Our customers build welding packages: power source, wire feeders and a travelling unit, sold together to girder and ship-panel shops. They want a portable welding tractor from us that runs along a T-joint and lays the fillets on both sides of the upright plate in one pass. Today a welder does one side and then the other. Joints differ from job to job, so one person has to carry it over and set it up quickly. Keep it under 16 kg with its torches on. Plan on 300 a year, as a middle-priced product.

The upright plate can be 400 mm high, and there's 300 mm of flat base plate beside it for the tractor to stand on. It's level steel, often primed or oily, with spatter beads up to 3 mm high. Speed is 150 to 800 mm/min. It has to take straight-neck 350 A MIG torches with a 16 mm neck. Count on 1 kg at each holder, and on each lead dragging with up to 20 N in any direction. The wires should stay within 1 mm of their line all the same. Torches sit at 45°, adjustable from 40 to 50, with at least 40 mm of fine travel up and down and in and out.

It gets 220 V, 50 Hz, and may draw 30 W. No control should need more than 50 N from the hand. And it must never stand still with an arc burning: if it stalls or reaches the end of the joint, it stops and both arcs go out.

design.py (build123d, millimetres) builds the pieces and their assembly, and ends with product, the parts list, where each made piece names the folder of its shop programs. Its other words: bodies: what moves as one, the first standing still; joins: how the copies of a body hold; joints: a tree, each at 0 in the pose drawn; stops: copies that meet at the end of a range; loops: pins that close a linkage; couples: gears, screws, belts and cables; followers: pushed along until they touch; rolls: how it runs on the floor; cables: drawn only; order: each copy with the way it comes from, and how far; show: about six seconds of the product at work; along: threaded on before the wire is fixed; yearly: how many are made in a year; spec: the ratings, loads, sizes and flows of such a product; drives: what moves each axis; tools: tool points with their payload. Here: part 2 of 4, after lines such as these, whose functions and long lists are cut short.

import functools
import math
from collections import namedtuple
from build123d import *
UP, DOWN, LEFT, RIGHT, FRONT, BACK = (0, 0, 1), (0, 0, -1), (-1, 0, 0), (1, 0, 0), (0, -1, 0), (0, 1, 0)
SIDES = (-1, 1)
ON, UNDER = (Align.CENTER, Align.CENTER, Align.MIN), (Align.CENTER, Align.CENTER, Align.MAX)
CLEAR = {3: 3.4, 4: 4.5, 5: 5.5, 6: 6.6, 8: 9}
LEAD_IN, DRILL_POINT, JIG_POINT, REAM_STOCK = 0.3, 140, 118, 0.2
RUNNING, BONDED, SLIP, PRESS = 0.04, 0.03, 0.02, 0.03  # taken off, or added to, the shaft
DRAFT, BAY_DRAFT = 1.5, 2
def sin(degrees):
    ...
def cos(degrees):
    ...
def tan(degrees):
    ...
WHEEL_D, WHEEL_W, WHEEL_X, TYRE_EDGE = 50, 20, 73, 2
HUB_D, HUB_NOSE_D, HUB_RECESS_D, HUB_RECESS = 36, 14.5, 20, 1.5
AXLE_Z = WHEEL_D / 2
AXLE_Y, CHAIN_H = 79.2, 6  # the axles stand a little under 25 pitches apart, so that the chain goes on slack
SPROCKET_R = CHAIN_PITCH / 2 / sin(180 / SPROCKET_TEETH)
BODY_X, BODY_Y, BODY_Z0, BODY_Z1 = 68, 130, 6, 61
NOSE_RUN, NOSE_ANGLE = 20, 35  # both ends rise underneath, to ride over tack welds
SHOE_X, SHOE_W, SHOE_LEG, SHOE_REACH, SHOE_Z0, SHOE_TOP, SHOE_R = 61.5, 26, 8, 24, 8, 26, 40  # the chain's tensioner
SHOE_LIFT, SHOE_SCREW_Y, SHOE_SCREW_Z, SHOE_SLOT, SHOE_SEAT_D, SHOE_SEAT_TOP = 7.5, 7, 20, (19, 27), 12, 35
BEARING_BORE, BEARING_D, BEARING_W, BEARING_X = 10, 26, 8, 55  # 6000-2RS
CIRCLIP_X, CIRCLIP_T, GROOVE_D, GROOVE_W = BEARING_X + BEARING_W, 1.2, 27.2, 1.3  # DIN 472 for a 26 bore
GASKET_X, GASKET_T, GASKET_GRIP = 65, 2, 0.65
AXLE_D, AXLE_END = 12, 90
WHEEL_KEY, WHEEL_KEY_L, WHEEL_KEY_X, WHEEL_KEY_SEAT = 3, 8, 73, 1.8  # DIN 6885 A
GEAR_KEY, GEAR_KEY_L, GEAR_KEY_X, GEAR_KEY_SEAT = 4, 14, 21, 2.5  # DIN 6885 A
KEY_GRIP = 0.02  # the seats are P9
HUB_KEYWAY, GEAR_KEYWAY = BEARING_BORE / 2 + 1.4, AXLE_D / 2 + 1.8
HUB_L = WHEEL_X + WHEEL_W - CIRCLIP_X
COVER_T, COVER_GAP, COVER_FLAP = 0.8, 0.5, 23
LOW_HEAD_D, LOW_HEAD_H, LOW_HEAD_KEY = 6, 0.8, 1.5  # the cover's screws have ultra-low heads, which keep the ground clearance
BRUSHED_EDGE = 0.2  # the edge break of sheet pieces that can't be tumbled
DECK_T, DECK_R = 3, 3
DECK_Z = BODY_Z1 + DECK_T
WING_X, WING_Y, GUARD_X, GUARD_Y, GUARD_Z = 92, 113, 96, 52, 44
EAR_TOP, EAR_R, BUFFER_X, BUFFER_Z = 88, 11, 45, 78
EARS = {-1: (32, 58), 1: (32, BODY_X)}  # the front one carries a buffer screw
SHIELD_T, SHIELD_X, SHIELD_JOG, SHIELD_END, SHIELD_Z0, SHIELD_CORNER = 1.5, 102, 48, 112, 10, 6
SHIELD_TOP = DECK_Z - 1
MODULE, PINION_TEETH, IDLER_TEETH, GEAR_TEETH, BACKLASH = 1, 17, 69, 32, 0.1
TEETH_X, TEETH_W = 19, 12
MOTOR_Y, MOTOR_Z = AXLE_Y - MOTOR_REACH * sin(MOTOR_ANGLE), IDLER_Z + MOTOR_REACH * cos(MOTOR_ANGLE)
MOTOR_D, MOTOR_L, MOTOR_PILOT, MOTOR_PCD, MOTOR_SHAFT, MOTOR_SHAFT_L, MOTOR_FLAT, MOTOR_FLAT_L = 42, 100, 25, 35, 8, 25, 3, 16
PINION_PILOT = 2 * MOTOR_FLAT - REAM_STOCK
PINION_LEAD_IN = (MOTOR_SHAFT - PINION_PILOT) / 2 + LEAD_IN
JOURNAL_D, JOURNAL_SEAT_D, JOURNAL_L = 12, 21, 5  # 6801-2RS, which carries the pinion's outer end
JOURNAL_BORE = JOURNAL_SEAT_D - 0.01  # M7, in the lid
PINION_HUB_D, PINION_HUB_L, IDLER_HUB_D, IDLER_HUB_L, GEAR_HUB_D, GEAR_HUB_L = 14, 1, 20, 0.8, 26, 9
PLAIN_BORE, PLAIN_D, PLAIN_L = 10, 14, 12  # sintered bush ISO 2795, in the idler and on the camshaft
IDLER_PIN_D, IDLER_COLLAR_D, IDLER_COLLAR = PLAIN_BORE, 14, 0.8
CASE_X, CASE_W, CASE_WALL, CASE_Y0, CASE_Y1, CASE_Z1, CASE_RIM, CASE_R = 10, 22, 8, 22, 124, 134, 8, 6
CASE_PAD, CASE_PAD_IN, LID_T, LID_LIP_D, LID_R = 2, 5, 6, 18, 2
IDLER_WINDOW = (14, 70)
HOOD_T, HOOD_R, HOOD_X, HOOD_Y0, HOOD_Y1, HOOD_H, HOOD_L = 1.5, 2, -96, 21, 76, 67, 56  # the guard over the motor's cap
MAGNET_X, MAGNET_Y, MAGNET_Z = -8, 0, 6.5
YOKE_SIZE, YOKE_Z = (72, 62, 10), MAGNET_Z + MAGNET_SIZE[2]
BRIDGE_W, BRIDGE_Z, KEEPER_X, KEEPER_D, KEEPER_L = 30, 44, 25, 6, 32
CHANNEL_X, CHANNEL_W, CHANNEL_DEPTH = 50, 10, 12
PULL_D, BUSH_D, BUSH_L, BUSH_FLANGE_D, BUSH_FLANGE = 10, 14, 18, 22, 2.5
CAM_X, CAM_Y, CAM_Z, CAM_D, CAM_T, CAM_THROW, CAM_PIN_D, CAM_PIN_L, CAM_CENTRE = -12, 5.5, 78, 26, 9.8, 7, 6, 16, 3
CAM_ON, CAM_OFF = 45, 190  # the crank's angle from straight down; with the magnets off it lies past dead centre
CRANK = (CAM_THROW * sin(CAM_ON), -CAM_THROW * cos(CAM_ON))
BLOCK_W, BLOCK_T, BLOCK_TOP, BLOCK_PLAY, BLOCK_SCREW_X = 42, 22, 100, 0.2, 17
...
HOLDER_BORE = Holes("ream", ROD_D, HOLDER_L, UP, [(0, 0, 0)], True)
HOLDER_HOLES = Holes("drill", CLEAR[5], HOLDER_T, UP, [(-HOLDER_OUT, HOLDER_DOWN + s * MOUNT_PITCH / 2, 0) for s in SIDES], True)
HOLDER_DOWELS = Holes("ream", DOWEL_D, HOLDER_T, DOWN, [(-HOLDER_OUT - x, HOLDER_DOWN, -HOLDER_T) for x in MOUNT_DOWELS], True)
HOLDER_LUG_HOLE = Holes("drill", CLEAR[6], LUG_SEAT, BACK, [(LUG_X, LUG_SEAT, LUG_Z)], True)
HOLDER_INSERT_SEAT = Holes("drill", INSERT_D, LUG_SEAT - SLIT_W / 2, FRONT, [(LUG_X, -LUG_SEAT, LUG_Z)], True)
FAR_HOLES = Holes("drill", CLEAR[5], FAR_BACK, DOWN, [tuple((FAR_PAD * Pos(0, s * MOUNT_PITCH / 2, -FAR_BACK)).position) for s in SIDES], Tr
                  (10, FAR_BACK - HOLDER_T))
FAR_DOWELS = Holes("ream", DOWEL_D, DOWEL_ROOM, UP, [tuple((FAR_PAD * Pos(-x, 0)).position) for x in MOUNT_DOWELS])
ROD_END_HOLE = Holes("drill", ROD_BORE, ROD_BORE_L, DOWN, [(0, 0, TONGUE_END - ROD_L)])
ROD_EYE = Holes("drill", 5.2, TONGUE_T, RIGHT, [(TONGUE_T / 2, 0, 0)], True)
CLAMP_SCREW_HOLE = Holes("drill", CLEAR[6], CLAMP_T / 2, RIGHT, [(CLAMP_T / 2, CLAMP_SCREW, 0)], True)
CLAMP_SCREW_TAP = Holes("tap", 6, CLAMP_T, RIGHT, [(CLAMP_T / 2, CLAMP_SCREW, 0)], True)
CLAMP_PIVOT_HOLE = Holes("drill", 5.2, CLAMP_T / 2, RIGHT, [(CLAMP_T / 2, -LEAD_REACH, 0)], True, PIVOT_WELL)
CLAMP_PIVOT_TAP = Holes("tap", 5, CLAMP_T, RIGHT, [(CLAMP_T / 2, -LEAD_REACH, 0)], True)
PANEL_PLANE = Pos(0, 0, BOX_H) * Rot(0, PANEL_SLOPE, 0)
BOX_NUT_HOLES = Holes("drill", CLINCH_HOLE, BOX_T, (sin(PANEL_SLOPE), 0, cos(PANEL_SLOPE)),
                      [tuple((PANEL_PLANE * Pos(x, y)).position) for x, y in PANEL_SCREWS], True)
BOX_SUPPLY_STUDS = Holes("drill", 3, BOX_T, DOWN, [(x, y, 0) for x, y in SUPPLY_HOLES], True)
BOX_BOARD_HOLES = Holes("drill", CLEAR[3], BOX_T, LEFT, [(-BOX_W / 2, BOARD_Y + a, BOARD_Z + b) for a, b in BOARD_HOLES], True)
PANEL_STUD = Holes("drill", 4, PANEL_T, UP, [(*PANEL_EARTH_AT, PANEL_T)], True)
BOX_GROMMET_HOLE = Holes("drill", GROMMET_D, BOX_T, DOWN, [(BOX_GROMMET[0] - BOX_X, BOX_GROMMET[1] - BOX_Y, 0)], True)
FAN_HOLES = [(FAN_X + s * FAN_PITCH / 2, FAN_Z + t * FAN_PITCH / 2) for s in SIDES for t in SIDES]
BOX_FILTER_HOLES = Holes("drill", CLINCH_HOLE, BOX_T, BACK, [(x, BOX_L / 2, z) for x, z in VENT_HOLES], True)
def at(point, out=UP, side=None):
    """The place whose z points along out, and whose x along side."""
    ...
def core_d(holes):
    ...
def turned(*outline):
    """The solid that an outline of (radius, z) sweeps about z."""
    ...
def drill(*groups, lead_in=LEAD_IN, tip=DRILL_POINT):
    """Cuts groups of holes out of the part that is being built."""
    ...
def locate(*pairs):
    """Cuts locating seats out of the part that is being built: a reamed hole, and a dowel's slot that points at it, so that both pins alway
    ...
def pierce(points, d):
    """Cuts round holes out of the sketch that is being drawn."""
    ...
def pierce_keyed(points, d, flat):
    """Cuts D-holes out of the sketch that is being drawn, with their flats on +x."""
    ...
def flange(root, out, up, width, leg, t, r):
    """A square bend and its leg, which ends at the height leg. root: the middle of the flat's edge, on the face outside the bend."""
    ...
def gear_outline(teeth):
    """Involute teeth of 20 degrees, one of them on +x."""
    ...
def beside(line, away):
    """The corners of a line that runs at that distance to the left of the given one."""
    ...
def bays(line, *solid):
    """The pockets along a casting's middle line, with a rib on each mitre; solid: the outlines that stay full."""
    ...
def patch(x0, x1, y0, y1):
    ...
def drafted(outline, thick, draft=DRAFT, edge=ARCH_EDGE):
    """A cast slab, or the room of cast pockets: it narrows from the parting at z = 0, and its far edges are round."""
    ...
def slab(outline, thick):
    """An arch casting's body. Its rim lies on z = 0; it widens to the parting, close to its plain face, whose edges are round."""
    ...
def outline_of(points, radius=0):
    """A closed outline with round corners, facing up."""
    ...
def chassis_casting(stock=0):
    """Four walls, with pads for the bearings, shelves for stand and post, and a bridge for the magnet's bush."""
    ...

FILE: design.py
def make_chassis():
    with BuildPart() as part:
        add(chassis_casting())
        with BuildSketch(Plane.YZ):
            for s in SIDES:
                add(outline_of([(s * (BODY_Y - NOSE_RUN), BODY_Z0), (s * BODY_Y, BODY_Z0), (s * BODY_Y, BODY_Z0 + NOSE_RUN * tan(NOSE_ANGLE))]))
        extrude(amount=BODY_X, both=True, mode=Mode.SUBTRACT)
        with Locations([at((0, s * AXLE_Y, AXLE_Z), RIGHT) for s in SIDES]):
            Cylinder(BEARING_D / 2, 2 * BODY_X, mode=Mode.SUBTRACT)
        with Locations([at((s * CIRCLIP_X, t * AXLE_Y, AXLE_Z), (s, 0, 0)) for s in SIDES for t in SIDES]):
            Cylinder(GROOVE_D / 2, GROOVE_W, align=ON, mode=Mode.SUBTRACT)
        with Locations([at((s * BODY_X, t * AXLE_Y, AXLE_Z), (s, 0, 0)) for s in SIDES for t in SIDES]):
            Cone(BEARING_D / 2, BEARING_D / 2 + 0.5, 0.5, align=UNDER, mode=Mode.SUBTRACT)
        with Locations((CHANNEL_X, MAGNET_Y, BODY_Z1)):  # the way of the leads from motor, detent and rear end switch
            Box(CHANNEL_W, BRIDGE_W + 2, CHANNEL_DEPTH, align=UNDER, mode=Mode.SUBTRACT)
        with BuildSketch(Plane.XY.offset(BODY_Z0)):  # the seat of the chain's shoe, and the slots for its screws
            with Locations((SHOE_X - SHOE_SEAT_D / 2, 0)):
                SlotCenterToCenter(SHOE_W + 1, SHOE_SEAT_D, rotation=90)
        extrude(amount=SHOE_SEAT_TOP - BODY_Z0, mode=Mode.SUBTRACT)
        with BuildSketch(Plane.YZ.offset(SHOE_X)):
            with Locations([(s * SHOE_SCREW_Y, sum(SHOE_SLOT) / 2) for s in SIDES]):
                SlotCenterToCenter(SHOE_SLOT[1] - SHOE_SLOT[0], CLEAR[4], rotation=90)
        extrude(amount=BODY_X - SHOE_X, mode=Mode.SUBTRACT)
        drill(CHASSIS_TOP_TAPS, CHASSIS_END_TAPS, CHASSIS_DOWELS, CHASSIS_BUSH_SEAT, CHASSIS_KEEPER, CHASSIS_COVER_TAPS, CHASSIS_SHIELD_TAPS)
        drill(CHASSIS_FOOT_HOLES, CHASSIS_BLOCK_TAPS, *CHASSIS_WING_TAPS.values(), *CHASSIS_SWITCH_SEATS.values())
        drill(CHASSIS_LOCK_TAPS, lead_in=0)
    return part.part


def make_chain_shoe():
    """Lifts the chain's lower run off the cover. Pushed up in its slots, it takes up 2 mm more of stretch; its origin is on its seat, at the floor"""
    slope = math.degrees(math.atan(SHOE_LIFT / AXLE_Y))
    centre = AXLE_Z - SPROCKET_R + SHOE_LIFT - CHAIN_H / 2 - SHOE_R / cos(slope)
    with BuildPart() as part:
        with BuildSketch(Plane.YZ):
            add(patch(-SHOE_W / 2, SHOE_W / 2, SHOE_Z0, SHOE_TOP))
        extrude(amount=-SHOE_LEG)
        with BuildSketch(Plane.YZ):
            add(patch(-SHOE_W / 2, SHOE_W / 2, SHOE_Z0, SHOE_TOP))
            with Locations((0, centre)):
                Circle(SHOE_R, mode=Mode.INTERSECT)
        extrude(amount=-SHOE_REACH)
        drill(SHOE_TAPS)
    return part.part


def make_deck():
    """Its origin lies on the chassis. Two ears are bent up for the buffers, and two wheel guards down on the web's side."""
    bend = DECK_R + DECK_T
    guard_w, guard_x = GUARD_X - BODY_X - DECK_T, -(GUARD_X + BODY_X + DECK_T) / 2
    with BuildPart() as part:
        with BuildSketch() as flat:
            add(patch(-BODY_X, BODY_X, -BODY_Y, BODY_Y))
            add(patch(0, WING_X, -WING_Y + DECK_T, WING_Y - DECK_T))
            fillet(flat.vertices().group_by(Axis.X)[-1], 5)
            for s, (x0, x1) in EARS.items():
                add(patch(-GUARD_X, 0, *sorted((s * GUARD_Y, s * (WING_Y - bend)))))
                add(patch(x0 - DECK_T, x1 + DECK_T, *sorted((s * (BODY_Y - bend - 2), s * BODY_Y))), mode=Mode.SUBTRACT)
                add(patch(x0, x1, *sorted((s * WING_Y, s * (BODY_Y - bend)))))
            pierce(BOX_SCREWS + CASE_FEET + BLOCK_SCREWS, CLEAR[4])
            pierce(HOOD_SCREWS, CLEAR[3])
            pierce(STAND_FEET + POST_FEET, CLEAR[6])
            pierce(DECK_DOWELS, DOWEL_D + 0.3)
            pierce(FOOT_DOWELS["stand"] + FOOT_DOWELS["post"], DOWEL_D + 1)
            pierce([MOTOR_GROMMET], GROMMET_D)
            pierce([BOX_GROMMET], GROMMET_D + 4)
            pierce([(MAGNET_X, MAGNET_Y)], BUSH_FLANGE_D + 2)
            with Locations((TEETH_X + TEETH_W / 2, AXLE_Y)):
                RectangleRounded(*IDLER_WINDOW, 2, mode=Mode.SUBTRACT)
        extrude(amount=DECK_T)
        for s, (x0, x1) in EARS.items():
            add(flange(((x0 + x1) / 2, s * (BODY_Y - bend), 0), (0, s, 0), UP, x1 - x0, EAR_TOP - BODY_Z1, DECK_T, DECK_R))
            add(flange((guard_x, s * (WING_Y - bend), DECK_T), (0, s, 0), DOWN, guard_w, DECK_Z - GUARD_Z, DECK_T, DECK_R))
        fillet(part.edges().filter_by(Axis.Y).group_by(Axis.Z)[-1], EAR_R)
        drill(DECK_BUFFER_HOLE, DECK_STOP_HOLE, DECK_SINKS, DECK_END_SINKS)
    return part.part


def cover_blank():
    """Non-magnetic, so that the flux goes into the work; both ends are bent up as skids"""
    knee = BODY_Y - NOSE_RUN + COVER_GAP
    tip = (knee + COVER_FLAP * cos(NOSE_ANGLE), COVER_T + COVER_FLAP * sin(NOSE_ANGLE))
    top = [(-tip[0], tip[1]), (-knee, COVER_T), (knee, COVER_T), tip]
    with BuildPart() as part:
        with BuildSketch(Plane.YZ) as section:
            Polygon(*beside(top, -COVER_T), *top[::-1], align=None)
            for level, radius in ((0, 2 * COVER_T), (COVER_T, COVER_T)):
                fillet([v for v in section.vertices() if abs(v.Y - level) < 0.01 and abs(abs(v.X) - knee) < COVER_T / 2], radius)
        extrude(amount=BODY_X, both=True)
        with Locations(COVER_SCREWS):
            Cylinder(CLEAR[3] / 2, COVER_T, align=ON, mode=Mode.SUBTRACT)
    return part.part


def make_bottom_cover():
    """Its rim is broken on both sides."""
    with BuildPart() as part:
        add(cover_blank())
        sides = part.faces().filter_by(Plane.YZ).edges()
        tips = [e for e in part.edges().filter_by(Axis.X) if e.center().Z > COVER_FLAP * sin(NOSE_ANGLE) / 2]
        chamfer([*sides, *tips], BRUSHED_EDGE)
    return part.part


def shield_blank():
    """A copper strip that lies on the chassis and steps out round both wheels; its origin is on the chassis' side, at the floor."""
    t, out = SHIELD_T, SHIELD_X - BODY_X
    with BuildPart() as part:
        with BuildSketch(Plane.XY.offset(SHIELD_Z0)) as section:
            half = [(0, SHIELD_JOG + t), (-out, SHIELD_JOG + t), (-out, SHIELD_END), (-out - t, SHIELD_END), (-out - t, SHIELD_JOG), (-t, SHIELD_JOG)]
            Polygon(*half, *[(x, -y) for x, y in half[::-1]], align=None)
            corners = lambda *which: [v for v in section.vertices() if any(math.dist((v.X, abs(v.Y)), half[k]) < 0.01 for k in which)]
            fillet(corners(0, 4), 3 * t)
            fillet(corners(1, 5), 2 * t)
        extrude(amount=SHIELD_TOP - SHIELD_Z0)
        fillet([e for e in part.edges().filter_by(Axis.X) if abs(e.center().Y) > SHIELD_END - 0.1], SHIELD_CORNER)
        with BuildSketch(Plane.YZ):
            with Locations(SHIELD_SCREWS):
                Circle(CLEAR[4] / 2)
        extrude(amount=-t, mode=Mode.SUBTRACT)
    return part.part


def make_spatter_shield():
    """Its rim is broken on both sides."""
    with BuildPart() as part:
        add(shield_blank())
        chamfer(part.edges().filter_by(Axis.Y).group_by(Axis.Z)[-1], BRUSHED_EDGE)
    return part.part


def make_axle():
    """Along z, with both bearing seats k5. Front and rear are one piece"""
    seat, wheel, middle = BEARING_BORE / 2, (BEARING_BORE - SLIP) / 2, (AXLE_D - SLIP) / 2
    half = [(middle, BEARING_X - 0.3), (middle - 0.3, BEARING_X), (seat, BEARING_X), (seat, CIRCLIP_X), (wheel, CIRCLIP_X + 1),
            (wheel, AXLE_END - 0.5), (wheel - 0.5, AXLE_END), (0, AXLE_END)]
    with BuildPart() as part:
        add(turned(*[(r, -z) for r, z in half[::-1]], *half))
        for z, width, length, top, depth in KEY_SEATS:
            with BuildSketch(Plane((top - depth, 0, z), x_dir=UP, z_dir=RIGHT)):
                SlotOverall(length, width - KEY_GRIP)
            extrude(amount=depth, mode=Mode.SUBTRACT)
        drill(*AXLE_TAPS.values(), AXLE_PIN)
    return part.part


def make_wheel_hub():
    """Its nose clamps the bearing's inner ring against the axle's shoulder, and is hard anodised for the gasket that wipes it."""
    bore, nose, face = BEARING_BORE / 2, WHEEL_X - CIRCLIP_X, HUB_L - HUB_RECESS
    with BuildPart() as part:
        add(turned((bore + 0.4, 0), (HUB_NOSE_D / 2 - 0.3, 0), (HUB_NOSE_D / 2, 0.3), (HUB_NOSE_D / 2, nose), (HUB_D / 2, nose), (HUB_D / 2, HUB_L),
                   (HUB_RECESS_D / 2, HUB_L), (HUB_RECESS_D / 2, face), (bore, face), (bore, 0.4)))
        Box(HUB_KEYWAY, WHEEL_KEY, HUB_L, align=(Align.MIN, Align.CENTER, Align.MIN), mode=Mode.SUBTRACT)
    return part.part


def make_tyre():
    """Vulcanised on the hub, and drawn about the hub's origin."""
    with BuildPart() as part:
        with BuildSketch(Plane.XZ) as section:
            add(patch(HUB_D / 2, WHEEL_D / 2, HUB_L - WHEEL_W, HUB_L))
            fillet(section.vertices().group_by(Axis.X)[-1], TYRE_EDGE)
        revolve(axis=Axis.Z)
    return part.part


def ring(outside, inside, length):
    with BuildPart() as part:
        Cylinder(outside / 2, length, align=ON)
        Cylinder(inside / 2, length, align=ON, mode=Mode.SUBTRACT)
    return part.part


def make_axle_gasket():
    """Glued in the bore's mouth, it wipes the hub's nose"""
    with BuildPart() as part:
        with BuildSketch():
            Circle(BEARING_D / 2)
            Circle(HUB_NOSE_D / 2 - GASKET_GRIP, mode=Mode.SUBTRACT)
        extrude(amount=GASKET_T)
    return part.part


# ================================================================ drive
def gear_blank(teeth, hub_d, hub_l, journal=False):
    """The turned outline, from the teeth's far face to the hub's end; a pinion's hub runs on as a journal."""
    tip, (back, front) = MODULE * (teeth / 2 + 1), (0, TEETH_W)[:: 1 if hub_l > 0 else -1]
    r, end = (JOURNAL_D - SLIP / 2) / 2, front + hub_l + JOURNAL_L * journal
    nose = [(r, front + hub_l), (r, end - LEAD_IN), (r - LEAD_IN, end)] * journal
    return turned((0, back), (tip, back), (tip, front), (hub_d / 2, front), (hub_d / 2, front + hub_l), *nose, (0, end))


def gear(teeth, hub_d, hub_l, bore, lead_in=LEAD_IN, journal=False):
    """Teeth from z = 0 to their width; the hub stands above them, or below if its length is negative. All run in lithium grease."""
    low, high = min(hub_l, 0), TEETH_W + max(hub_l, 0) + JOURNAL_L * journal
    with BuildPart() as part:
        add(gear_blank(teeth, hub_d, hub_l, journal))
        Cylinder(MODULE * teeth, TEETH_W, align=ON, mode=Mode.SUBTRACT)
        extrude(gear_outline(teeth), amount=TEETH_W, dir=UP)
        add(turned((0, low), (bore / 2 + lead_in, low), (bore / 2, low + lead_in), (bore / 2, high - lead_in), (bore / 2 + lead_in, high), (0, high)),
            mode=Mode.SUBTRACT)
    return part.part


def make_pinion():
    """Its bore is broached to the shaft's flat, which carries the torque. It lies between the flat's end and the bearing in the lid."""
    with BuildPart() as part:
        add(gear(PINION_TEETH, PINION_HUB_D, PINION_HUB_L, PINION_PILOT, PINION_LEAD_IN, True))
        with BuildSketch():
            Circle(MOTOR_SHAFT / 2)
            add(patch(MOTOR_FLAT, MOTOR_SHAFT, -MOTOR_SHAFT, MOTOR_SHAFT), mode=Mode.SUBTRACT)
        extrude(amount=TEETH_W + PINION_HUB_L + JOURNAL_L, mode=Mode.SUBTRACT)
    return part.part


def make_idler_gear():
    """A sintered bush is pressed into it."""
    with BuildPart() as part:
        add(gear(IDLER_TEETH, IDLER_HUB_D, IDLER_HUB_L, PLAIN_D))
        drill(IDLER_HOLES)
    return part.part


def make_axle_gear():
    with BuildPart() as part:
        add(gear(GEAR_TEETH, GEAR_HUB_D, -GEAR_HUB_L, AXLE_D))
        Box(GEAR_KEYWAY, GEAR_KEY, 2 * max(GEAR_HUB_L, TEETH_W), align=(Align.MIN, Align.CENTER, Align.CENTER), mode=Mode.SUBTRACT)
        drill(GEAR_TAP, lead_in=0)
    return part.part


def make_idler_pin(stock=0):
    """Ground, with a hardened journal. It is pressed into the gear case up to its collar, and the lid carries its other end."""
    tight, free, end = (IDLER_PIN_D + PRESS) / 2 + stock, (IDLER_PIN_D - SLIP) / 2 + stock, CASE_W - CASE_WALL + LID_T - 0.5
    return turned((0, -CASE_WALL + 0.2), (tight - 0.3, -CASE_WALL + 0.2), (tight, -CASE_WALL + 1), (tight, 0),
                  (IDLER_COLLAR_D / 2, 0), (IDLER_COLLAR_D / 2, IDLER_COLLAR),
                  (free, IDLER_COLLAR), (free, end - 0.5), (free - 0.5, end), (0, end))


def case_outline():
    return outline_of([(CASE_Y0, 0), (CASE_Y1, 0), (CASE_Y1, CASE_Z1 - DECK_Z), (CASE_Y0, CASE_Z1 - DECK_Z)])


def make_gear_case():
    """Its origin lies on the deck, in the motor's face. The pad on top takes the rating plate."""
    height = CASE_Z1 - DECK_Z
    with BuildPart() as part:
        with BuildSketch(Plane.YZ):
            add(case_outline())
        extrude(amount=CASE_W)
        with BuildSketch(Plane.XY.offset(height)):
            add(patch(CASE_PAD_IN, CASE_W - CASE_PAD_IN, CASE_Y0 + 2 * CASE_PAD_IN, CASE_Y1 - 2 * CASE_PAD_IN))
        extrude(amount=CASE_PAD)
        with BuildSketch(Plane.YZ.offset(CASE_WALL)) as room:
            add(patch(CASE_Y0 + CASE_RIM, CASE_Y1 - CASE_RIM, 0, height - CASE_RIM))
            fillet(room.vertices().group_by(Axis.Y)[-1], CASE_R)
        extrude(amount=CASE_W, mode=Mode.SUBTRACT)
        with Locations(at((0, MOTOR_Y, MOTOR_Z - DECK_Z), RIGHT)):
            Cylinder(MOTOR_PILOT / 2, CASE_WALL, align=ON, mode=Mode.SUBTRACT)
        drill(CASE_MOTOR_HOLES, CASE_PIN_SEAT, CASE_LID_TAPS, CASE_DOWEL, CASE_FOOT_TAPS, CASE_GREASE_TAP)
    return part.part


def make_gear_lid():
    """Set on the idler pin and a dowel, it carries that pin's end and the pinion's bearing. The gears are greased through the case's nipple, with the lid on."""
    seat = JOURNAL_BORE / 2
    with BuildPart() as part:
        with BuildSketch() as flat:
            add(case_outline())
            fillet(flat.vertices(), LID_R)
        extrude(amount=LID_T)
        with Locations((MOTOR_Y, MOTOR_Z - DECK_Z)):
            add(turned((0, 0), (seat + LEAD_IN, 0), (seat, LEAD_IN), (seat, JOURNAL_L), (LID_LIP_D / 2, JOURNAL_L), (LID_LIP_D / 2, LID_T), (0, LID_T)),
                mode=Mode.SUBTRACT)
        drill(LID_HOLES)
        locate(LID_PINS)
    return part.part


def make_motor_guard():
    """Keeps the near arc's spatter and glare off the motor's encoder and leads. Its origin lies on the deck, under its end wall."""
    t, bend = HOOD_T, HOOD_R + HOOD_T
    y0, middle = HOOD_Y0 + bend + 1, (HOOD_Y0 + bend + 1 + HOOD_Y1) / 2
    with BuildPart() as part:
        with BuildSketch(Plane.YZ):
            add(patch(HOOD_Y0 + bend, HOOD_Y1, bend, HOOD_H - bend))
        extrude(amount=t)
        add(flange((0, middle, bend), DOWN, RIGHT, HOOD_Y1 - y0, HOOD_L, t, HOOD_R))
        add(flange((0, middle, HOOD_H - bend), UP, RIGHT, HOOD_Y1 - y0, HOOD_L, t, HOOD_R))
        add(flange((0, HOOD_Y0 + bend, HOOD_H / 2), FRONT, RIGHT, HOOD_H - 2 * bend - 2, HOOD_L, t, HOOD_R))
        fillet(part.edges().group_by(Axis.X)[-1].filter_by(lambda edge: edge.length < 2 * t), 3)
        drill(HOOD_NUT_HOLES)
    return part.part


# ================================================================ magnet
def make_magnet_yoke():
    with BuildPart() as part:
        with BuildSketch():
            RectangleRounded(*YOKE_SIZE[:2], 3)
        extrude(amount=YOKE_SIZE[2])
        drill(YOKE_TAPS, YOKE_CENTRE, YOKE_KEEPER, lead_in=0)
    return part.part


def pull_rod_blank():
    """The head is chamfered on both sides; the lower chamfer clears the edge of the deck's hole."""
    r, head, neck = (PULL_D - RUNNING) / 2, PULL_HEAD_D / 2, BODY_Z1 + BUSH_FLANGE - PULL_Z0
    top = neck + PULL_HEAD_H
    return turned((0, 0), (r - 0.5, 0), (r, 0.5), (r, neck), (head - PULL_EDGE, neck), (head, neck + PULL_EDGE),
                  (head, top - PULL_EDGE), (head - PULL_EDGE, top), (0, top))


def make_pull_rod():
    """The crank pin lifts it by the roof of its slot. With the magnets on, the head lies on the bush, and the play under the pin leaves the lever's
    weight and the hand's push to the rubber stop; with them off, the pin lies at the slot's end."""
    start, end = CAM_X - MAGNET_X + CAM_THROW * sin(CAM_OFF) + PULL_PLAY / 4, CAM_X - MAGNET_X + CAM_THROW + 0.5
    with BuildPart() as part:
        add(pull_rod_blank())
        Box(2 * PULL_HEAD_D, PULL_D, 2 * CAM_Z, mode=Mode.INTERSECT)
        with BuildSketch(Plane.XZ):
            with Locations(((start + end) / 2, CAM_Z + CRANK[1] + (RUNNING - PULL_PLAY) / 2 - PULL_Z0)):
                SlotCenterToCenter(end - start, CAM_PIN_D + PULL_PLAY)
        extrude(amount=PULL_D, both=True, mode=Mode.SUBTRACT)
        drill(PULL_TAP)
    return part.part


def flanged_bush(bore, outside, length, flange_d, flange_t):
    """A bush that is set in its seat with retaining compound; its flange stands on z = 0."""
    r, seat = bore / 2, (outside - BONDED) / 2
    return turned((r + LEAD_IN, -length), (seat - 0.3, -length), (seat, 0.8 - length), (seat, 0), (flange_d / 2, 0), (flange_d / 2, flange_t - 0.3),
                  (flange_d / 2 - 0.3, flange_t), (r + LEAD_IN, flange_t), (r, flange_t - LEAD_IN), (r, LEAD_IN - length))


def make_magnet_bush():
    """Guides the pull rod, whose head rests on its flange."""
    return flanged_bush(PULL_D, BUSH_D, BUSH_L, BUSH_FLANGE_D, BUSH_FLANGE)


def camshaft_blank():
    r, disc, end = (PLAIN_BORE - RUNNING) / 2, CAM_D / 2, CAM_Y - LEVER_Y - LEVER_T
    return turned((0, end + CAM_CENTRE / 2), (CAM_CENTRE / 2, end), (r - 0.5, end), (r, end + 0.5), (r, -CAM_T),
                  (disc, -CAM_T), (disc, -LEAD_IN), (disc - LEAD_IN, 0), (0, 0))


def make_camshaft():
    """Runs from the crank over the magnets to the lever behind the carriage; the crank's face is z = 0. The detent finds its dimple only with the magnets on."""
    with BuildPart() as part:
        add(camshaft_blank())
        drill(CAM_EYE, CAM_PUSH_HOLE, CAM_CROSS_HOLE)
        drill(CAM_DIMPLE, tip=JIG_POINT)
    return part.part

def make_crank_block():
    """Carries the camshaft close behind its crank, and the detent above it. Drawn flat: y is up, and its front face is z = 0."""
    with BuildPart() as part:
        with BuildSketch():
            add(patch(-BLOCK_W / 2, BLOCK_W / 2, 0, BLOCK_TOP - DECK_Z))
        extrude(amount=-BLOCK_T)
        with BuildSketch():
            SlotCenterToCenter(2 * (CAM_Z - DECK_Z), CAM_D + 2 * BLOCK_PLAY, rotation=90)
        extrude(amount=-CAM_T - BLOCK_PLAY, mode=Mode.SUBTRACT)
        with BuildSketch(Plane.XY.offset(-BLOCK_STEP)):
            add(patch(-BLOCK_W / 2, BLOCK_W / 2, BLOCK_STEP_Z - DECK_Z, BLOCK_TOP - DECK_Z))
        extrude(amount=-BLOCK_T, mode=Mode.SUBTRACT)
        drill(BLOCK_SEAT, BLOCK_HOLES, BLOCK_DETENT_TAP)
    return part.part


def make_magnet_lever():
    with BuildPart() as part:
        with BuildSketch() as side:
            Circle(LEVER_HUB_D / 2)
            add(patch(0, LEVER_L, -LEVER_W / 2, LEVER_W / 2))
            fillet([v for v in side.vertices() if 0 < v.X < LEVER_HUB_D / 2], 12)
        extrude(amount=LEVER_T)
        drill(LEVER_EYE, LEVER_CROSS_HOLE, LEVER_TAP, tip=JIG_POINT)
    return part.part


def make_lever_brake():
    """A slit block on the rear post, which disc springs draw shut on the camshaft with 330 N. It is set to 2.3 N m against the magnets' 2 N m, so the
    lever stays wherever it is let go. Drawn flat about the shaft: y is up, and the post's face is z = 0."""
    with BuildPart() as part:
        with BuildSketch() as side:
            add(patch(-BRAKE_JAW, BRAKE_BACK, -BRAKE_LOW, BRAKE_HIGH))
            add(patch(BRAKE_BACK - BRAKE_TAB_W, BRAKE_BACK, 0, BRAKE_TAB_TOP))
            fillet([v for v in side.vertices() if (v.X, v.Y) != (-BRAKE_JAW, BRAKE_HIGH)], BRAKE_R)
            add(patch(-BRAKE_JAW, 0, -SLIT_W / 2, SLIT_W / 2), mode=Mode.SUBTRACT)
        extrude(amount=-BRAKE_T)
        drill(BRAKE_BORE, BRAKE_BORE._replace(out=UP, at=[(0, 0, 0)]), BRAKE_HOLES, BRAKE_SCREW_HOLE)
        drill(BRAKE_SCREW_TAP, lead_in=0)
    return part.part


# ================================================================ guide arms
def make_guide_bar():
    """Flat in x and y about the slot's line."""
    with BuildPart() as part:
        with BuildSketch():
            add(patch(BAR_X0, BAR_X1, -BAR_H / 2, BAR_H / 2))
            with Locations((sum(BAR_SLOT) / 2, 0)):
                SlotCenterToCenter(BAR_SLOT[1] - BAR_SLOT[0], BAR_SLOT_W, mode=Mode.SUBTRACT)
        extrude(amount=BAR_T / 2, both=True)
        drill(BAR_TAPS)
    return part.part


def make_roller_post():
    """Stands between the bar's end and the roller's bracket; its origin lies on the bracket's face, at the slot's height."""
    with BuildPart() as part:
        with BuildSketch(Plane.XY.offset(HEAD_FOOT)) as plan:
            add(patch(0, HEAD_L, -HEAD_W / 2, HEAD_W / 2))
            chamfer(plan.vertices(), HEAD_CORNER)
        extrude(amount=HEAD_TOP - HEAD_FOOT)
        drill(HEAD_HOLES)
    return part.part


def make_roller_bracket():
    """Its origin lies on the post's face, at the slot's height; the shelf is its top."""
    bend = BRACKET_R + BRACKET_T
    with BuildPart() as part:
        with BuildSketch(Plane.YZ) as leg:
            add(patch(-BRACKET_W / 2, BRACKET_W / 2, BRACKET_FOOT, BRACKET_TOP - bend))
            fillet(leg.vertices().group_by(Axis.Y)[0], 3)
            pierce([(0, z) for z in BRACKET_SCREWS], CLEAR[4])
        extrude(amount=-BRACKET_T)
        add(flange((0, 0, BRACKET_TOP - bend), UP, LEFT, BRACKET_W, ROLLER_REACH + BRACKET_W / 2 - 2, BRACKET_T, BRACKET_R))
        fillet(part.edges().filter_by(Axis.Z).group_by(Axis.X)[0], BRACKET_W / 2 - 2)
        with Locations((-ROLLER_REACH, 0, BRACKET_TOP)):
            Cylinder(CLEAR[5] / 2, BRACKET_T, align=UNDER, mode=Mode.SUBTRACT)
    return part.part


def make_guide_roller():
    """PTFE, which spatter doesn't stick to. A 625 bearing is pressed in from below, up to the lip; a washer above keeps it from lifting off."""
    seat = (ROLLER_SEAT_D - ROLLER_GRIP) / 2
    with BuildPart() as part:
        with BuildSketch(Plane.XZ) as section:
            Polygon((seat + LEAD_IN, 0), (ROLLER_D / 2, 0), (ROLLER_D / 2, ROLLER_H), (ROLLER_LIP_D / 2, ROLLER_H),
                    (ROLLER_LIP_D / 2, ROLLER_SEAT), (seat, ROLLER_SEAT), (seat, LEAD_IN), align=None)
            fillet(section.vertices().group_by(Axis.X)[-1], ROLLER_EDGE)
        revolve(axis=Axis.Z)
    return part.part


# ================================================================ slides
def make_slide_body():
    """Along z from its foot to its knob's end; the open face is y = 0. Lift and cross slides are this one piece."""
    with BuildPart() as part:
        Box(SLIDE_W, SLIDE_T, SLIDE_L, align=(Align.CENTER, Align.MAX, Align.MIN))
        Box(SLIDE_W, SLIDE_T + SLIDE_PAD, SLIDE_PAD_L, align=(Align.CENTER, Align.MAX, Align.MIN))
        with BuildSketch(Plane.XZ):
            with Locations((0, SLIDE_L / 2)):
                RectangleRounded(SLIDE_W - 2 * SLIDE_SIDE, SLIDE_L - 2 * SLIDE_END, SLIDE_R)
        extrude(amount=SLIDE_T - SLIDE_BACK, mode=Mode.SUBTRACT)
        with Locations([(x, y, RAIL_FOOT) for x, y, z in SLIDE_RAIL_SEATS.at]):  # the rods stop on the floors of their seats
            Cylinder(core_d(SLIDE_RAIL_SEATS) / 2, SLIDE_END, align=ON, mode=Mode.SUBTRACT)
        drill(SLIDE_RAIL_SEATS, SLIDE_PUSH_HOLES, SLIDE_BUSH_SEAT, SLIDE_MOUNT_TAPS, SLIDE_DOWELS, SLIDE_LOCK_TAPS)
    return part.part


def make_saddle():
    """Runs greased along z in the lift slide and along x in the cross slide. One rod of each guides it; the other only keeps it from turning"""
    with BuildPart() as part:
        with BuildSketch(Plane.XZ):
            RectangleRounded(SADDLE_W, SADDLE_W, SADDLE_R)
        extrude(amount=SADDLE_T / 2, both=True)
        for land, across_rods in zip(SADDLE_LANDS, (RIGHT, UP)):
            with BuildSketch(Plane(land.at[0], x_dir=across_rods, z_dir=land.out)):
                SlotCenterToCenter(LAND_FLOAT, RAIL_D)
            extrude(amount=-LAND_L, mode=Mode.SUBTRACT)
        drill(*SADDLE_RAILS, *SADDLE_LANDS, *SADDLE_RELIEFS, lead_in=SADDLE_LEAD_IN, tip=JIG_POINT)
        drill(*SADDLE_NUTS)
    return part.part


def make_slide_screw():
    """Drawn where it lies in the slide: M8 from its tip, then a journal for collar, bush and knob."""
    r, journal, top = LEAD_D / 2, (LEAD_D - RUNNING) / 2, KNOB_Z + KNOB_SHANK
    with BuildPart() as part:
        add(turned((0, LEAD_TIP), (r - 0.9, LEAD_TIP), (r, LEAD_TIP + 0.9), (r, LEAD_THREAD_END),
                   (journal, LEAD_THREAD_END + 1), (journal, top - 0.5), (journal - 0.5, top), (0, top)))
        drill(LEAD_PIN, LEAD_COLLAR_PIN)
    return part.part


def make_screw_collar():
    """Pinned on the screw inside the slide, where it takes the thrust"""
    r = LEAD_D / 2
    with BuildPart() as part:
        add(turned((r + LEAD_IN, 0), (COLLAR_D / 2, 0), (COLLAR_D / 2, COLLAR_L), (r + LEAD_IN, COLLAR_L), (r, COLLAR_L - LEAD_IN), (r, LEAD_IN)))
        drill(COLLAR_PIN)
    return part.part


def make_slide_nut():
    """Tapped M8, and bonded in the saddle"""
    return flanged_bush(LEAD_D, NUT_D, NUT_L - NUT_FLANGE, NUT_FLANGE_D, NUT_FLANGE)


def make_screw_bush():
    """The knob bears on its flange and the collar on its other end."""
    return flanged_bush(LEAD_D, SCREW_BUSH_D, SLIDE_END, SCREW_FLANGE_D, SCREW_FLANGE)


# ================================================================ column
def make_stand():
    """Carries the column plate, under the near lift slide. Drawn flat: y is up, and its front face is z = 0."""
    top = LIFT_Z - COLUMN_RELIEF
    with BuildPart() as part:
        with BuildSketch() as side:
            Polygon((GUSSET_X, 0), (STAND_X1, 0), (STAND_X1, top - DECK_Z), (GUSSET_X + top - GUSSET_Z, top - DECK_Z),
                    (GUSSET_X, GUSSET_Z - DECK_Z), align=None)
            fillet(side.vertices().group_by(Axis.X)[-1].sort_by(Axis.Y)[-1], STAND_R)
        extrude(amount=-STAND_T)
        drill(STAND_TAPS, STAND_GUSSET_TAP, STAND_BORE, STAND_FRONT_DOWELS, STAND_FOOT_TAPS)
        locate(STAND_FOOT_DOWELS)
    return part.part


def make_column_plate():
    """Ties the stand, the lift slide and the long frame's foot together. Drawn flat: y is up."""
    foot = DECK_Z + COLUMN_RELIEF
    corners = [(GUSSET_X, foot), (COLUMN_X1, foot), (COLUMN_X1, COLUMN_TOP),
               (COLUMN_X0 + COLUMN_TOP - COLUMN_SHOULDER, COLUMN_TOP), (COLUMN_X0, COLUMN_SHOULDER),
               (COLUMN_X0, GUSSET_Z + COLUMN_X0 - GUSSET_X), (GUSSET_X, GUSSET_Z)]
    with BuildPart() as part:
        with BuildSketch() as side:
            Polygon(*[(x, z - DECK_Z) for x, z in corners], align=None)
            fillet(side.vertices().sort_by_distance((COLUMN_X0, corners[5][1] - DECK_Z))[0], 7)
        extrude(amount=COLUMN_T)
        drill(COLUMN_HOLES, COLUMN_GUSSET_HOLE, COLUMN_FOOT_HOLES)
        locate(COLUMN_FRONT_DOWELS, COLUMN_STAND_DOWELS, COLUMN_LIFT_DOWELS)
    return part.part


def make_rear_post():
    """Carries the short frame's foot, and the camshaft's rear bush and brake"""
    with BuildPart() as part:
        Box(POST_W, POST_T, POST_TOP - DECK_Z, align=ON)
        drill(POST_HOLES, POST_SEAT, POST_BRAKE_TAPS, POST_FOOT_TAPS)
        locate(POST_FOOT_DOWELS)
    return part.part


# ================================================================ arch
def frame_line(drop):
    """A frame's middle line, from the hinge to beyond its foot."""
    return [(0, 0), (TOP_RUN, 0), (FRAME_X, -BEVEL), (FRAME_X, -drop), (FRAME_X - 100, -drop - 100)]


def frame_bays(drop, foot_x):
    """The pockets stop short of both tie rods."""
    with BuildSketch() as full:
        add(patch(-ARCH_W, 0, -ARCH_W, ARCH_W))
        add(patch(FRAME_X - ARCH_W, FRAME_X + ARCH_W, LOWER_TIE[1], -BEVEL + 9))
        with Locations(TIES):
            Circle(BOSS_D / 2 + BOSS_SKIRT)
        with Locations(at((foot_x, -drop - FRAME_X + foot_x), UP, (-1, -1, 0))):
            Rectangle(4 * ARCH_W, 2 * ARCH_W, align=(Align.MIN, Align.CENTER))
    return bays(frame_line(drop), full.sketch)


def add_pips(spots, floor):
    """Round marks on the pocket floors of the casting that is being built."""
    with Locations([(x, y, floor) for x, y in spots]):
        Cone(PIP_D / 2 - PIP_H / 2, PIP_D / 2, PIP_H, align=UNDER)


@functools.cache
def long_frame_casting():
    """Plain toward the front, pocketed behind. Its tip widens into the sector that takes the clamp's slot."""
    outer, inner = (beside(frame_line(LONG_DROP), s * ARCH_W / 2)[:-1] for s in (1, -1))
    x, y = LONG_NOSE
    foot = [(outer[-1].X - outer[-1].Y + y, y), (x, y), (x, inner[-1].Y - inner[-1].X + x)]
    tip = [(-math.sqrt(TAB_R**2 - (ARCH_W / 2) ** 2), -ARCH_W / 2), (-TAB_R, 0), (-TAB_R * cos(TAB_ANGLE), TAB_R * sin(TAB_ANGLE))]
    with BuildSketch() as outline:
        with BuildLine():
            Polyline(tip[0], *inner[1:], *foot[::-1], *outer[::-1], tip[2])
            ThreePointArc(*tip[::-1])
        make_face()
        fillet(outline.vertices(), TAB_CORNER)
    with BuildPart() as part:
        add(slab(outline.sketch, FRAME_T))
        add(drafted(frame_bays(LONG_DROP, 134), FRAME_T - ARCH_FLOOR, BAY_DRAFT), mode=Mode.SUBTRACT)
    return part.part


def make_long_frame():
    with BuildPart() as part:
        add(long_frame_casting())
        with BuildSketch(Plane.XZ):
            Polygon((-2 * TAB_R, TAB_T), (STEP_X, TAB_T), (STEP_X + FRAME_T, TAB_T + FRAME_T), (-2 * TAB_R, TAB_T + FRAME_T), align=None)
        extrude(amount=TAB_R, both=True, mode=Mode.SUBTRACT)
        with BuildSketch():
            SlotArc(Edge.make_circle(SLOT_R, start_angle=180 - SLOT_ANGLE, end_angle=180), SLOT_W)
        extrude(amount=TAB_T, mode=Mode.SUBTRACT)
        drill(LONG_TIE_HOLES, LONG_HEAD_SEATS, LONG_FOOT_TAPS, LONG_FOOT_DOWELS)
    return part.part


def round_ended(corners, way):
    """An outline that starts and ends beside the hinge, closed by a half circle on that side of it."""
    with BuildSketch() as outline:
        with BuildLine():
            Polyline(*corners)
            ThreePointArc(corners[-1], (way * ARCH_W / 2, 0), corners[0])
        make_face()
        fillet([v for v in outline.vertices() if abs(v.X) > 1], ARCH_CORNER)
    return outline.sketch


@functools.cache
def short_frame_casting():
    """Pocketed toward the front, with a boss for each tie rod."""
    outer, inner = (beside(frame_line(SHORT_DROP), s * ARCH_W / 2)[:-1] for s in (1, -1))
    x, y = SHORT_NOSE
    foot = [(SHORT_HEEL, outer[-1].Y - outer[-1].X + SHORT_HEEL), (SHORT_HEEL, y), (x, y), (x, inner[-1].Y - inner[-1].X + x)]
    with BuildPart() as part:
        add(slab(round_ended([*inner, *foot[::-1], *outer[::-1]], -1), FRAME_T))
        add(drafted(frame_bays(SHORT_DROP, 108), FRAME_T - ARCH_FLOOR, BAY_DRAFT), mode=Mode.SUBTRACT)
        add_pips(SHORT_PIPS, FRAME_T - ARCH_FLOOR)
        mirror(about=Plane.XY, mode=Mode.REPLACE)
    return part.part


def make_short_frame():
    with BuildPart() as part:
        add(short_frame_casting())
        with Locations(TIES):
            Cylinder(BOSS_D / 2, BOSS_H, align=ON)
        drill(SHORT_TIE_HOLES, SHORT_HEAD_SEATS, SHORT_FOOT_TAPS)
    return part.part


def behind(line):
    """What lies behind a line of x and depth, along the outer arm's neck and pad."""
    with BuildPart() as wedge:
        with BuildSketch(Plane.XZ.offset(ARM_DROP - 2 * ARCH_W)):
            Polygon(*line, (0, line[-1][1]), (0, ARM_T + 1), (line[0][0], ARM_T + 1), align=None)
        extrude(amount=ARM_DROP, dir=FRONT)
    return wedge.part


@functools.cache
def outer_arm_casting():
    """The hook, pocketed toward the front. Its back tapers down to the pad, so that the far slide tucks in behind it."""
    inner, outer = (beside(ARM_LINE, s * ARCH_W / 2)[:-1] for s in (1, -1))
    left, right = FAR_X - ARM_PAD_W / 2, FAR_X + ARM_PAD_W / 2
    down = lambda corner, x: (x, corner.Y - (x - corner.X) * tan(ARM_SLOPE))
    pad = [down(outer[-1], left), (left, ARM_PAD_END), (right, ARM_PAD_END), down(inner[-1], right)]
    with BuildSketch() as full:
        add(patch(-SLOT_R - ARM_CLAMP_LAND, -SLOT_R + ARM_CLAMP_LAND, -ARCH_W, ARCH_W))
        add(patch(-BOSS_D / 2, ARCH_W, -ARCH_W, ARCH_W))
        with Locations(at(pad[0], UP, (cos(ARM_SLOPE), -sin(ARM_SLOPE), 0))):
            Rectangle(4 * ARCH_W, 3 * ARCH_W, align=(Align.MIN, Align.CENTER))
    with BuildPart() as room:
        add(drafted(bays(ARM_LINE, full.sketch), ARM_T - ARM_FLOOR, BAY_DRAFT, 0))
        add(behind(ARM_BAY_RISE), mode=Mode.SUBTRACT)
        fillet([e for e in room.edges() if e.bounding_box().min.Z > 1], ARCH_EDGE)
    with BuildPart() as part:
        add(slab(round_ended([*outer, *pad, *inner[::-1]], 1), ARM_T))
        add(behind(ARM_TAPER), mode=Mode.SUBTRACT)
        add(room.part, mode=Mode.SUBTRACT)
        add_pips(ARM_PIPS, ARM_T - ARM_FLOOR)
        mirror(about=Plane.XY, mode=Mode.REPLACE)
    return part.part


def make_outer_arm():
    """Only the seat of the slide's pad is milled into its back."""
    with BuildPart() as part:
        add(outer_arm_casting())
        with BuildSketch(Plane.XY.offset(-ARM_PAD_T)):
            add(patch(FAR_X - ARM_PAD_W, FAR_X + ARM_PAD_W, ARM_PAD_END - 1, ARM_SEAT_TOP))
        extrude(amount=-ARM_T, mode=Mode.SUBTRACT)
        drill(ARM_HINGE, ARM_LEVER_TAP, ARM_PAD_HOLES)
        locate(ARM_PAD_DOWELS)
    return part.part


def make_tie_rod():
    """Spaces the frames; the upper one is also the outer arm's hinge pin."""
    r = (TIE_D - RUNNING) / 2
    end = [(0, 0), (r - 0.5, 0), (r, 0.5), (r, TIE_JOURNAL), (TIE_D / 2, TIE_JOURNAL + 1)]
    with BuildPart() as part:
        add(turned(*end, *[(x, TIE_L - z) for x, z in end[::-1]]))
        drill(*TIE_TAPS)
    return part.part


# ================================================================ torch holders
def holder_plate():
    """From the slide's pad down to the sleeve, which lies on the origin."""
    x, y, r = -HOLDER_OUT, HOLDER_DOWN, SLEEVE_D / 2
    w, h = HOLDER_HEAD[0] / 2, HOLDER_HEAD[1] / 2
    with BuildSketch() as plate:
        with BuildLine():
            Polyline((0, r), HOLDER_KNEE, (x + w, y + h), (x - w, y + h), (x - w, y - h), (x + w, y - h), (r * cos(225), r * sin(225)))
            ThreePointArc((r * cos(225), r * sin(225)), (0, -r), (0, r))
        make_face()
        fillet([v for v in plate.vertices() if v.Y > 0], 5)
    return plate.sketch


@functools.cache
def holder_casting(stock=0):
    """A plate with a pad, and a sleeve with a rib for the lugs."""
    with BuildSketch() as sleeve:
        Circle(SLEEVE_D / 2 - 0.3)
        add(patch(0, LUG_X + LUG_R + 2, -LUG_T / 2, LUG_T / 2))
        fillet(sleeve.vertices(), 2)
    with BuildSketch() as pad:
        with Locations((-HOLDER_OUT, HOLDER_DOWN)):
            RectangleRounded(*HOLDER_PAD, HOLDER_PAD_R)
    foot = SLEEVE_D / 2 - 0.5
    with BuildPart() as plate:
        Box(4 * HOLDER_OUT, 4 * HOLDER_DOWN, HOLDER_WEB, align=ON)
        Cylinder(foot, HOLDER_WEB + 2 * HOLDER_BLEND, align=ON)
        fillet(plate.edges().filter_by(GeomType.CIRCLE).sort_by(Axis.Z)[0], HOLDER_BLEND)
        add(drafted(holder_plate(), HOLDER_WEB + HOLDER_BLEND, DRAFT, 0), mode=Mode.INTERSECT)
    with BuildPart() as part:
        add(plate.part)
        add(drafted(pad.sketch, HOLDER_T + stock, DRAFT, 0))
        add(drafted(sleeve.sketch, HOLDER_L + stock, HOLDER_DRAFT, 0))
        mirror(about=Plane.XY, mode=Mode.REPLACE)
    return part.part


def holder_keep():
    """What stays of the casting, seen from the lug's side."""
    with BuildSketch(Plane.XZ) as keep:
        add(patch(-2 * HOLDER_OUT, LIP_X, -HOLDER_L - 10, 10))
        with Locations((LUG_X - LUG_R, LUG_Z)):
            SlotOverall(4 * LUG_R, 2 * LUG_R)
        fillet([v for v in keep.vertices() if abs(v.X - LIP_X) < 0.01 and abs(v.Y - LUG_Z) < 1.5 * LUG_R], LUG_FILLET)
    return keep.sketch


def finish_sleeve():
    """Bores and slits the sleeve of the bracket that is being built. The lever draws the slit shut on the rod, by a steel insert in the lower lug."""
    with Locations([at((LUG_X, s * LUG_SEAT, LUG_Z), (0, s, 0)) for s in SIDES]):
        add(turned((0, 0), (LUG_SEAT_D / 2, 0), (LUG_SEAT_D / 2, LUG_T / 2), (0, LUG_T / 2)), mode=Mode.SUBTRACT)
    extrude(patch(0, 2 * LUG_X, -SLIT_W / 2, SLIT_W / 2), amount=-HOLDER_L, mode=Mode.SUBTRACT)
    drill(HOLDER_BORE, HOLDER_BORE._replace(out=DOWN, at=[(0, 0, -HOLDER_L)]), lead_in=SLEEVE_LEAD_IN)
    drill(HOLDER_LUG_HOLE, HOLDER_INSERT_SEAT)


def make_holder_bracket():
    """The near torch's bracket."""
    keep = holder_keep()
    with BuildPart() as part:
        add(holder_casting())
        extrude(keep, amount=2 * HOLDER_DOWN, both=True, mode=Mode.INTERSECT)
        finish_sleeve()
        drill(HOLDER_HOLES)
        locate(HOLDER_DOWELS)
    return part.part


def parted(outline, reach):
    """What an outline in y and z casts when it narrows to both sides of a parting at x = 0."""
    with BuildPart() as part:
        with Locations(Plane.YZ.location):
            add(drafted(outline, reach, edge=0))
        mirror(about=Plane.YZ)
    return part.part


@functools.cache
def far_bracket_casting():
    """One casting from the cross slide's pad down to the sleeve, which lies on the origin. Pad and sleeve's end have stock on them."""
    stock, r, (top_x, top_y), reach = FAR_STOCK, SLEEVE_D / 2, FAR_TOP, 2 - FAR_ELBOW[0]
    side = outline_of([(0, 0), (FAR_ELBOW[1] + 4, 0), (FAR_HEEL, FAR_BACK + stock), (top_y, FAR_BACK + stock), (top_y, FAR_BACK - HOLDER_T),
                       (FAR_KNEE[1], -FAR_PLATE), (0, -FAR_PLATE)], 2)
    front = outline_of([(FAR_KNEE[0], 0), FAR_KNEE, (top_x, top_y + 5), (-top_x, top_y + 5), FAR_ELBOW, (-r + 1, 0)], 4)
    with BuildSketch() as lug:
        add(patch(0, LIP_X, -HOLDER_L - 2 * stock, stock))
        Polygon((0, LUG_Z - LUG_R - 1), (LUG_X, LUG_Z - LUG_R), (LUG_X, LUG_Z + LUG_R), (0, LUG_Z + LUG_R + 1), align=None)
        with Locations((LUG_X, LUG_Z)):
            Circle(LUG_R)
        fillet([v for v in lug.vertices() if abs(v.X - LIP_X) < 0.01 and abs(v.Y - LUG_Z) < 1.5 * LUG_R], LUG_FILLET)
    with BuildPart() as crank:
        add(parted(side, reach))
        extrude(front, amount=2 * FAR_BACK, both=True, mode=Mode.INTERSECT)
    with BuildPart() as part:
        extrude(Plane.XZ * lug.sketch, amount=LUG_T, both=True)
        add(parted(patch(-LUG_T / 2, LUG_T / 2, -2 * HOLDER_L, HOLDER_L), reach), mode=Mode.INTERSECT)
        Cylinder(r, 4 * HOLDER_L)
        add(parted(patch(-SLEEVE_D, SLEEVE_D, -HOLDER_L - stock, 0), reach), mode=Mode.INTERSECT)
        add(crank.part)
    return part.part


def make_far_bracket():
    """The far torch's bracket, which hangs plumb when the arm stands as drawn."""
    with BuildPart() as part:
        add(far_bracket_casting())
        with Locations((0, 0, FAR_BACK)):
            Box(4 * FAR_DOWN, 4 * FAR_DOWN, FAR_BACK + HOLDER_L, align=UNDER, mode=Mode.INTERSECT)
        finish_sleeve()
        drill(FAR_HOLES)
        locate(FAR_DOWELS)
    return part.part


def make_holder_rod():
    """Its origin is the eye in its tongue, on which the torch clamp tilts."""
    r, end = (ROD_D - RUNNING) / 2, TONGUE_END - ROD_L
    with BuildPart() as part:
        add(turned((0, end), (r - 0.5, end), (r, end + 0.5), (r, TONGUE_END - 1.5), (r - 1.5, TONGUE_END), (0, TONGUE_END)))
        with Locations([(s * (TONGUE_T + ROD_D) / 2, 0, TONGUE_END) for s in SIDES]):
            Box(ROD_D, ROD_D, TONGUE_L, align=UNDER, mode=Mode.SUBTRACT)
        with Locations([Pos(s * TONGUE_T / 2, 0, TONGUE_END) * Rot(0, 45, 0) for s in SIDES]):
            Box(TONGUE_CHAMFER * math.sqrt(2), ROD_D, TONGUE_CHAMFER * math.sqrt(2), mode=Mode.SUBTRACT)
        drill(ROD_END_HOLE, ROD_EYE)
    return part.part

def make_torch_clamp():
    """The torch lies along z. The knob closes the slit on one side; the pivot screw, in an oblong well, pinches the fork on the other."""
    with BuildPart() as part:
        with BuildSketch() as plan:
            add(patch(-CLAMP_T / 2, CLAMP_T / 2, -FORK_END, CLAMP_JAW))
            fillet(plan.vertices(), CLAMP_R)
            Circle(CLAMP_BORE / 2, mode=Mode.SUBTRACT)
            add(patch(-SLIT_W / 2, SLIT_W / 2, 0, CLAMP_JAW), mode=Mode.SUBTRACT)
            add(patch(-FORK_W / 2, FORK_W / 2, -FORK_END, -FORK_ROOT), mode=Mode.SUBTRACT)
        extrude(amount=CLAMP_H / 2, both=True)
        with BuildSketch(Plane(CLAMP_PIVOT_HOLE.at[0], x_dir=UP, z_dir=RIGHT)):
            SlotOverall(PIVOT_WELL_L, PIVOT_WELL[0])
        extrude(amount=-PIVOT_WELL[1], mode=Mode.SUBTRACT)
        drill(CLAMP_SCREW_HOLE, CLAMP_PIVOT_HOLE)
        drill(CLAMP_SCREW_TAP, CLAMP_PIVOT_TAP, lead_in=0)
    return part.part


def make_insulating_sleeve():
    """Slit, so that it closes on the torch's neck; it keeps the welding current out of the carriage."""
    bore, r, h = NECK_D / 2, (CLAMP_BORE - RUNNING) / 2, CLAMP_H / 2
    with BuildPart() as part:
        add(turned((bore, -h), (r - 0.5, -h), (r, 0.5 - h), (r, h), (INSULATOR_LIP_D / 2, h),
                   (INSULATOR_LIP_D / 2, h + INSULATOR_LIP), (bore, h + INSULATOR_LIP)))
        Box(INSULATOR_SLIT, CLAMP_BORE, 2 * CLAMP_H, align=(Align.CENTER, Align.MIN, Align.CENTER), mode=Mode.SUBTRACT)
    return part.part


# ================================================================ control box
def make_control_box():
    """One folded tray, about the middle of its floor. The end walls close the corners and carry the panel on ledges."""
    t, bend = BOX_T, BOX_R + BOX_T
    x, y = BOX_W / 2, BOX_L / 2
    rim = lambda x, below=0: BOX_H - x * tan(PANEL_SLOPE) - below / cos(PANEL_SLOPE)
    with BuildPart() as part:
        with BuildSketch():
            Rectangle(BOX_W - 2 * bend, BOX_L - 2 * bend)
            pierce([(a - BOX_X, b - BOX_Y) for a, b in BOX_SCREWS], CLEAR[4])
        extrude(amount=t)
        for s in SIDES:
            add(flange((s * (x - bend), 0, 0), (s, 0, 0), UP, BOX_L - 2 * bend, 2 * bend, t, BOX_R))
            add(flange((0, s * (y - bend), 0), (0, s, 0), UP, BOX_W - 2 * bend, 2 * bend, t, BOX_R))
            with BuildSketch(Plane.YZ.offset(s * x)):
                add(patch(-y + t + BOX_GAP, y - t - BOX_GAP, bend + 1, rim(x if s > 0 else t - x) - BOX_GAP))
            extrude(amount=-s * t)
            with BuildSketch(Plane.XZ.offset(-s * y)):
                Polygon((-x, bend + 1), (x, bend + 1), (x, rim(x, bend)), (-x, rim(-x, bend)), align=None)
                if s < 0:
                    pierce([(FAN_X, FAN_Z)], FAN_HOLE)
                    pierce(FAN_HOLES, CLEAR[3])
                else:
                    with Locations((0, VENT_Z)), GridLocations(VENT_PITCH, 0, VENT_COUNT, 1):
                        SlotOverall(*VENT_SIZE, rotation=90, mode=Mode.SUBTRACT)
                    pierce_keyed([FUSE_AT], FUSE_D, FLATS["fuse"])
                    pierce([EARTH_AT], CLEAR[4])
            extrude(amount=s * t)
            with Locations(PANEL_PLANE):
                add(flange((0, s * y, -bend), UP, (0, -s, 0), LEDGE_L, LEDGE_W, t, BOX_R))
        drill(BOX_NUT_HOLES, BOX_SUPPLY_STUDS, BOX_BOARD_HOLES, BOX_FILTER_HOLES, BOX_GROMMET_HOLE)
    return part.part


def make_panel():
    with BuildPart() as part:
        with BuildSketch():
            RectangleRounded(PANEL_W, BOX_L, PANEL_R)
            pierce(PANEL_SCREWS, CLEAR[3])
            pierce_keyed(TOGGLES, TOGGLE_D, FLATS["toggle"])
            pierce(BUTTONS, BUTTON_D)
            pierce_keyed([SOCKET_AT], SOCKET_D, FLATS["socket"])
            pierce([SPEED_AT], SPEED_D)
            pierce([LAMP_AT], LAMP_D)
        extrude(amount=PANEL_T)
        drill(PANEL_STUD)
    return part.part


def make_control_board():
    """The bare board: regulator, controller, motor bridge and four relays. It is lacquered against fume once it is filled"""
    with BuildPart() as part:
        with BuildSketch():
            RectangleRounded(*BOARD_SIZE, BOARD_R)
            pierce(BOARD_HOLES, BOARD_HOLE)
        extrude(amount=BOARD_T)
    return part.part


# ================================================================ standard parts
CAP_HEAD, BUTTON_HEAD, KEY_SIZE = {3: 5.5, 4: 7, 5: 8.5, 6: 10, 8: 13}, {3: 5.7, 4: 7.6, 6: 10.5}, {3: 2.5, 4: 3, 5: 4, 6: 5, 8: 6}
NUT_SIZE, WASHER_SIZE = {3: (5.5, 2.4), 4: (7, 3.2), 5: (8, 4.7), 6: (10, 5.2)}, {4: (9, 4.3, 0.8), 5: (10, 5.3, 1), 6: (12, 6.4, 1.6)}


def shank(d, length):
    tip = min(0.12 * d, 0.6)
    return [(0, -length), (d / 2 - tip, -length), (d / 2, tip - length), (d / 2, 0)]


def socketed(outline, top, key, depth):
    with BuildPart() as part:
        add(turned(*outline, (0, top)))
        with BuildSketch(Plane.XY.offset(top)):
            RegularPolygon(key / 2, 6, major_radius=False)
        extrude(amount=-depth, mode=Mode.SUBTRACT)
    return part.part


def cap_screw(d, length):
    r = CAP_HEAD[d] / 2
    return socketed([*shank(d, length), (r, 0), (r, 0.9 * d), (0.9 * r, d)], d, KEY_SIZE[d], 0.55 * d)


def button_screw(d, length):
    r, h = BUTTON_HEAD[d] / 2, 0.55 * d
    return socketed([*shank(d, length), (r, 0), (r, 0.15 * h), (0.91 * r, 0.4 * h), (0.45 * r, h)], h, 0.62 * d, 0.6 * h)


def low_head_screw(d, length):
    r = LOW_HEAD_D / 2
    return socketed([*shank(d, length), (r, 0), (r, 0.75 * LOW_HEAD_H), (0.93 * r, LOW_HEAD_H)], LOW_HEAD_H, LOW_HEAD_KEY, d / 2)


def countersunk_screw(d, length):
    return socketed([*shank(d, length)[:-1], (d / 2, -0.62 * d), (1.12 * d, 0)], 0, 0.62 * d, 0.44 * d)


def set_screw(d, length):
    return socketed(shank(d, length), 0, d / 2, 0.39 * length)


def hexagon(flats, bore, z0, z1):
    with BuildPart() as part:
        with BuildSketch(Plane.XY.offset(z0)):
            RegularPolygon(flats / 2, 6, major_radius=False)
            if bore:
                Circle(bore / 2, mode=Mode.SUBTRACT)
        extrude(amount=z1 - z0)
    return part.part


def nut(d):
    return hexagon(NUT_SIZE[d][0], d, 0, NUT_SIZE[d][1])


def pin(d, length):
    r, tip = d / 2, d / 10
    return turned((0, 0), (r - tip, 0), (r, tip), (r, length - tip), (r - tip, length), (0, length))


def clinch_stud(d, length):
    """Its head lies flush in the sheet, on z = 0."""
    return turned(*[(r, -z) for r, z in shank(d, length)], (0, 0))


def clinch_nut():
    return turned((1.5, -0.9), (CLINCH_HOLE / 2, -0.9), (CLINCH_HOLE / 2, 0), (3.15, 0), (3.15, 1.5), (1.5, 1.5))


def parallel_key(width, length):
    with BuildPart() as part:
        with BuildSketch():
            SlotOverall(length, width)
        extrude(amount=width)
    return part.part
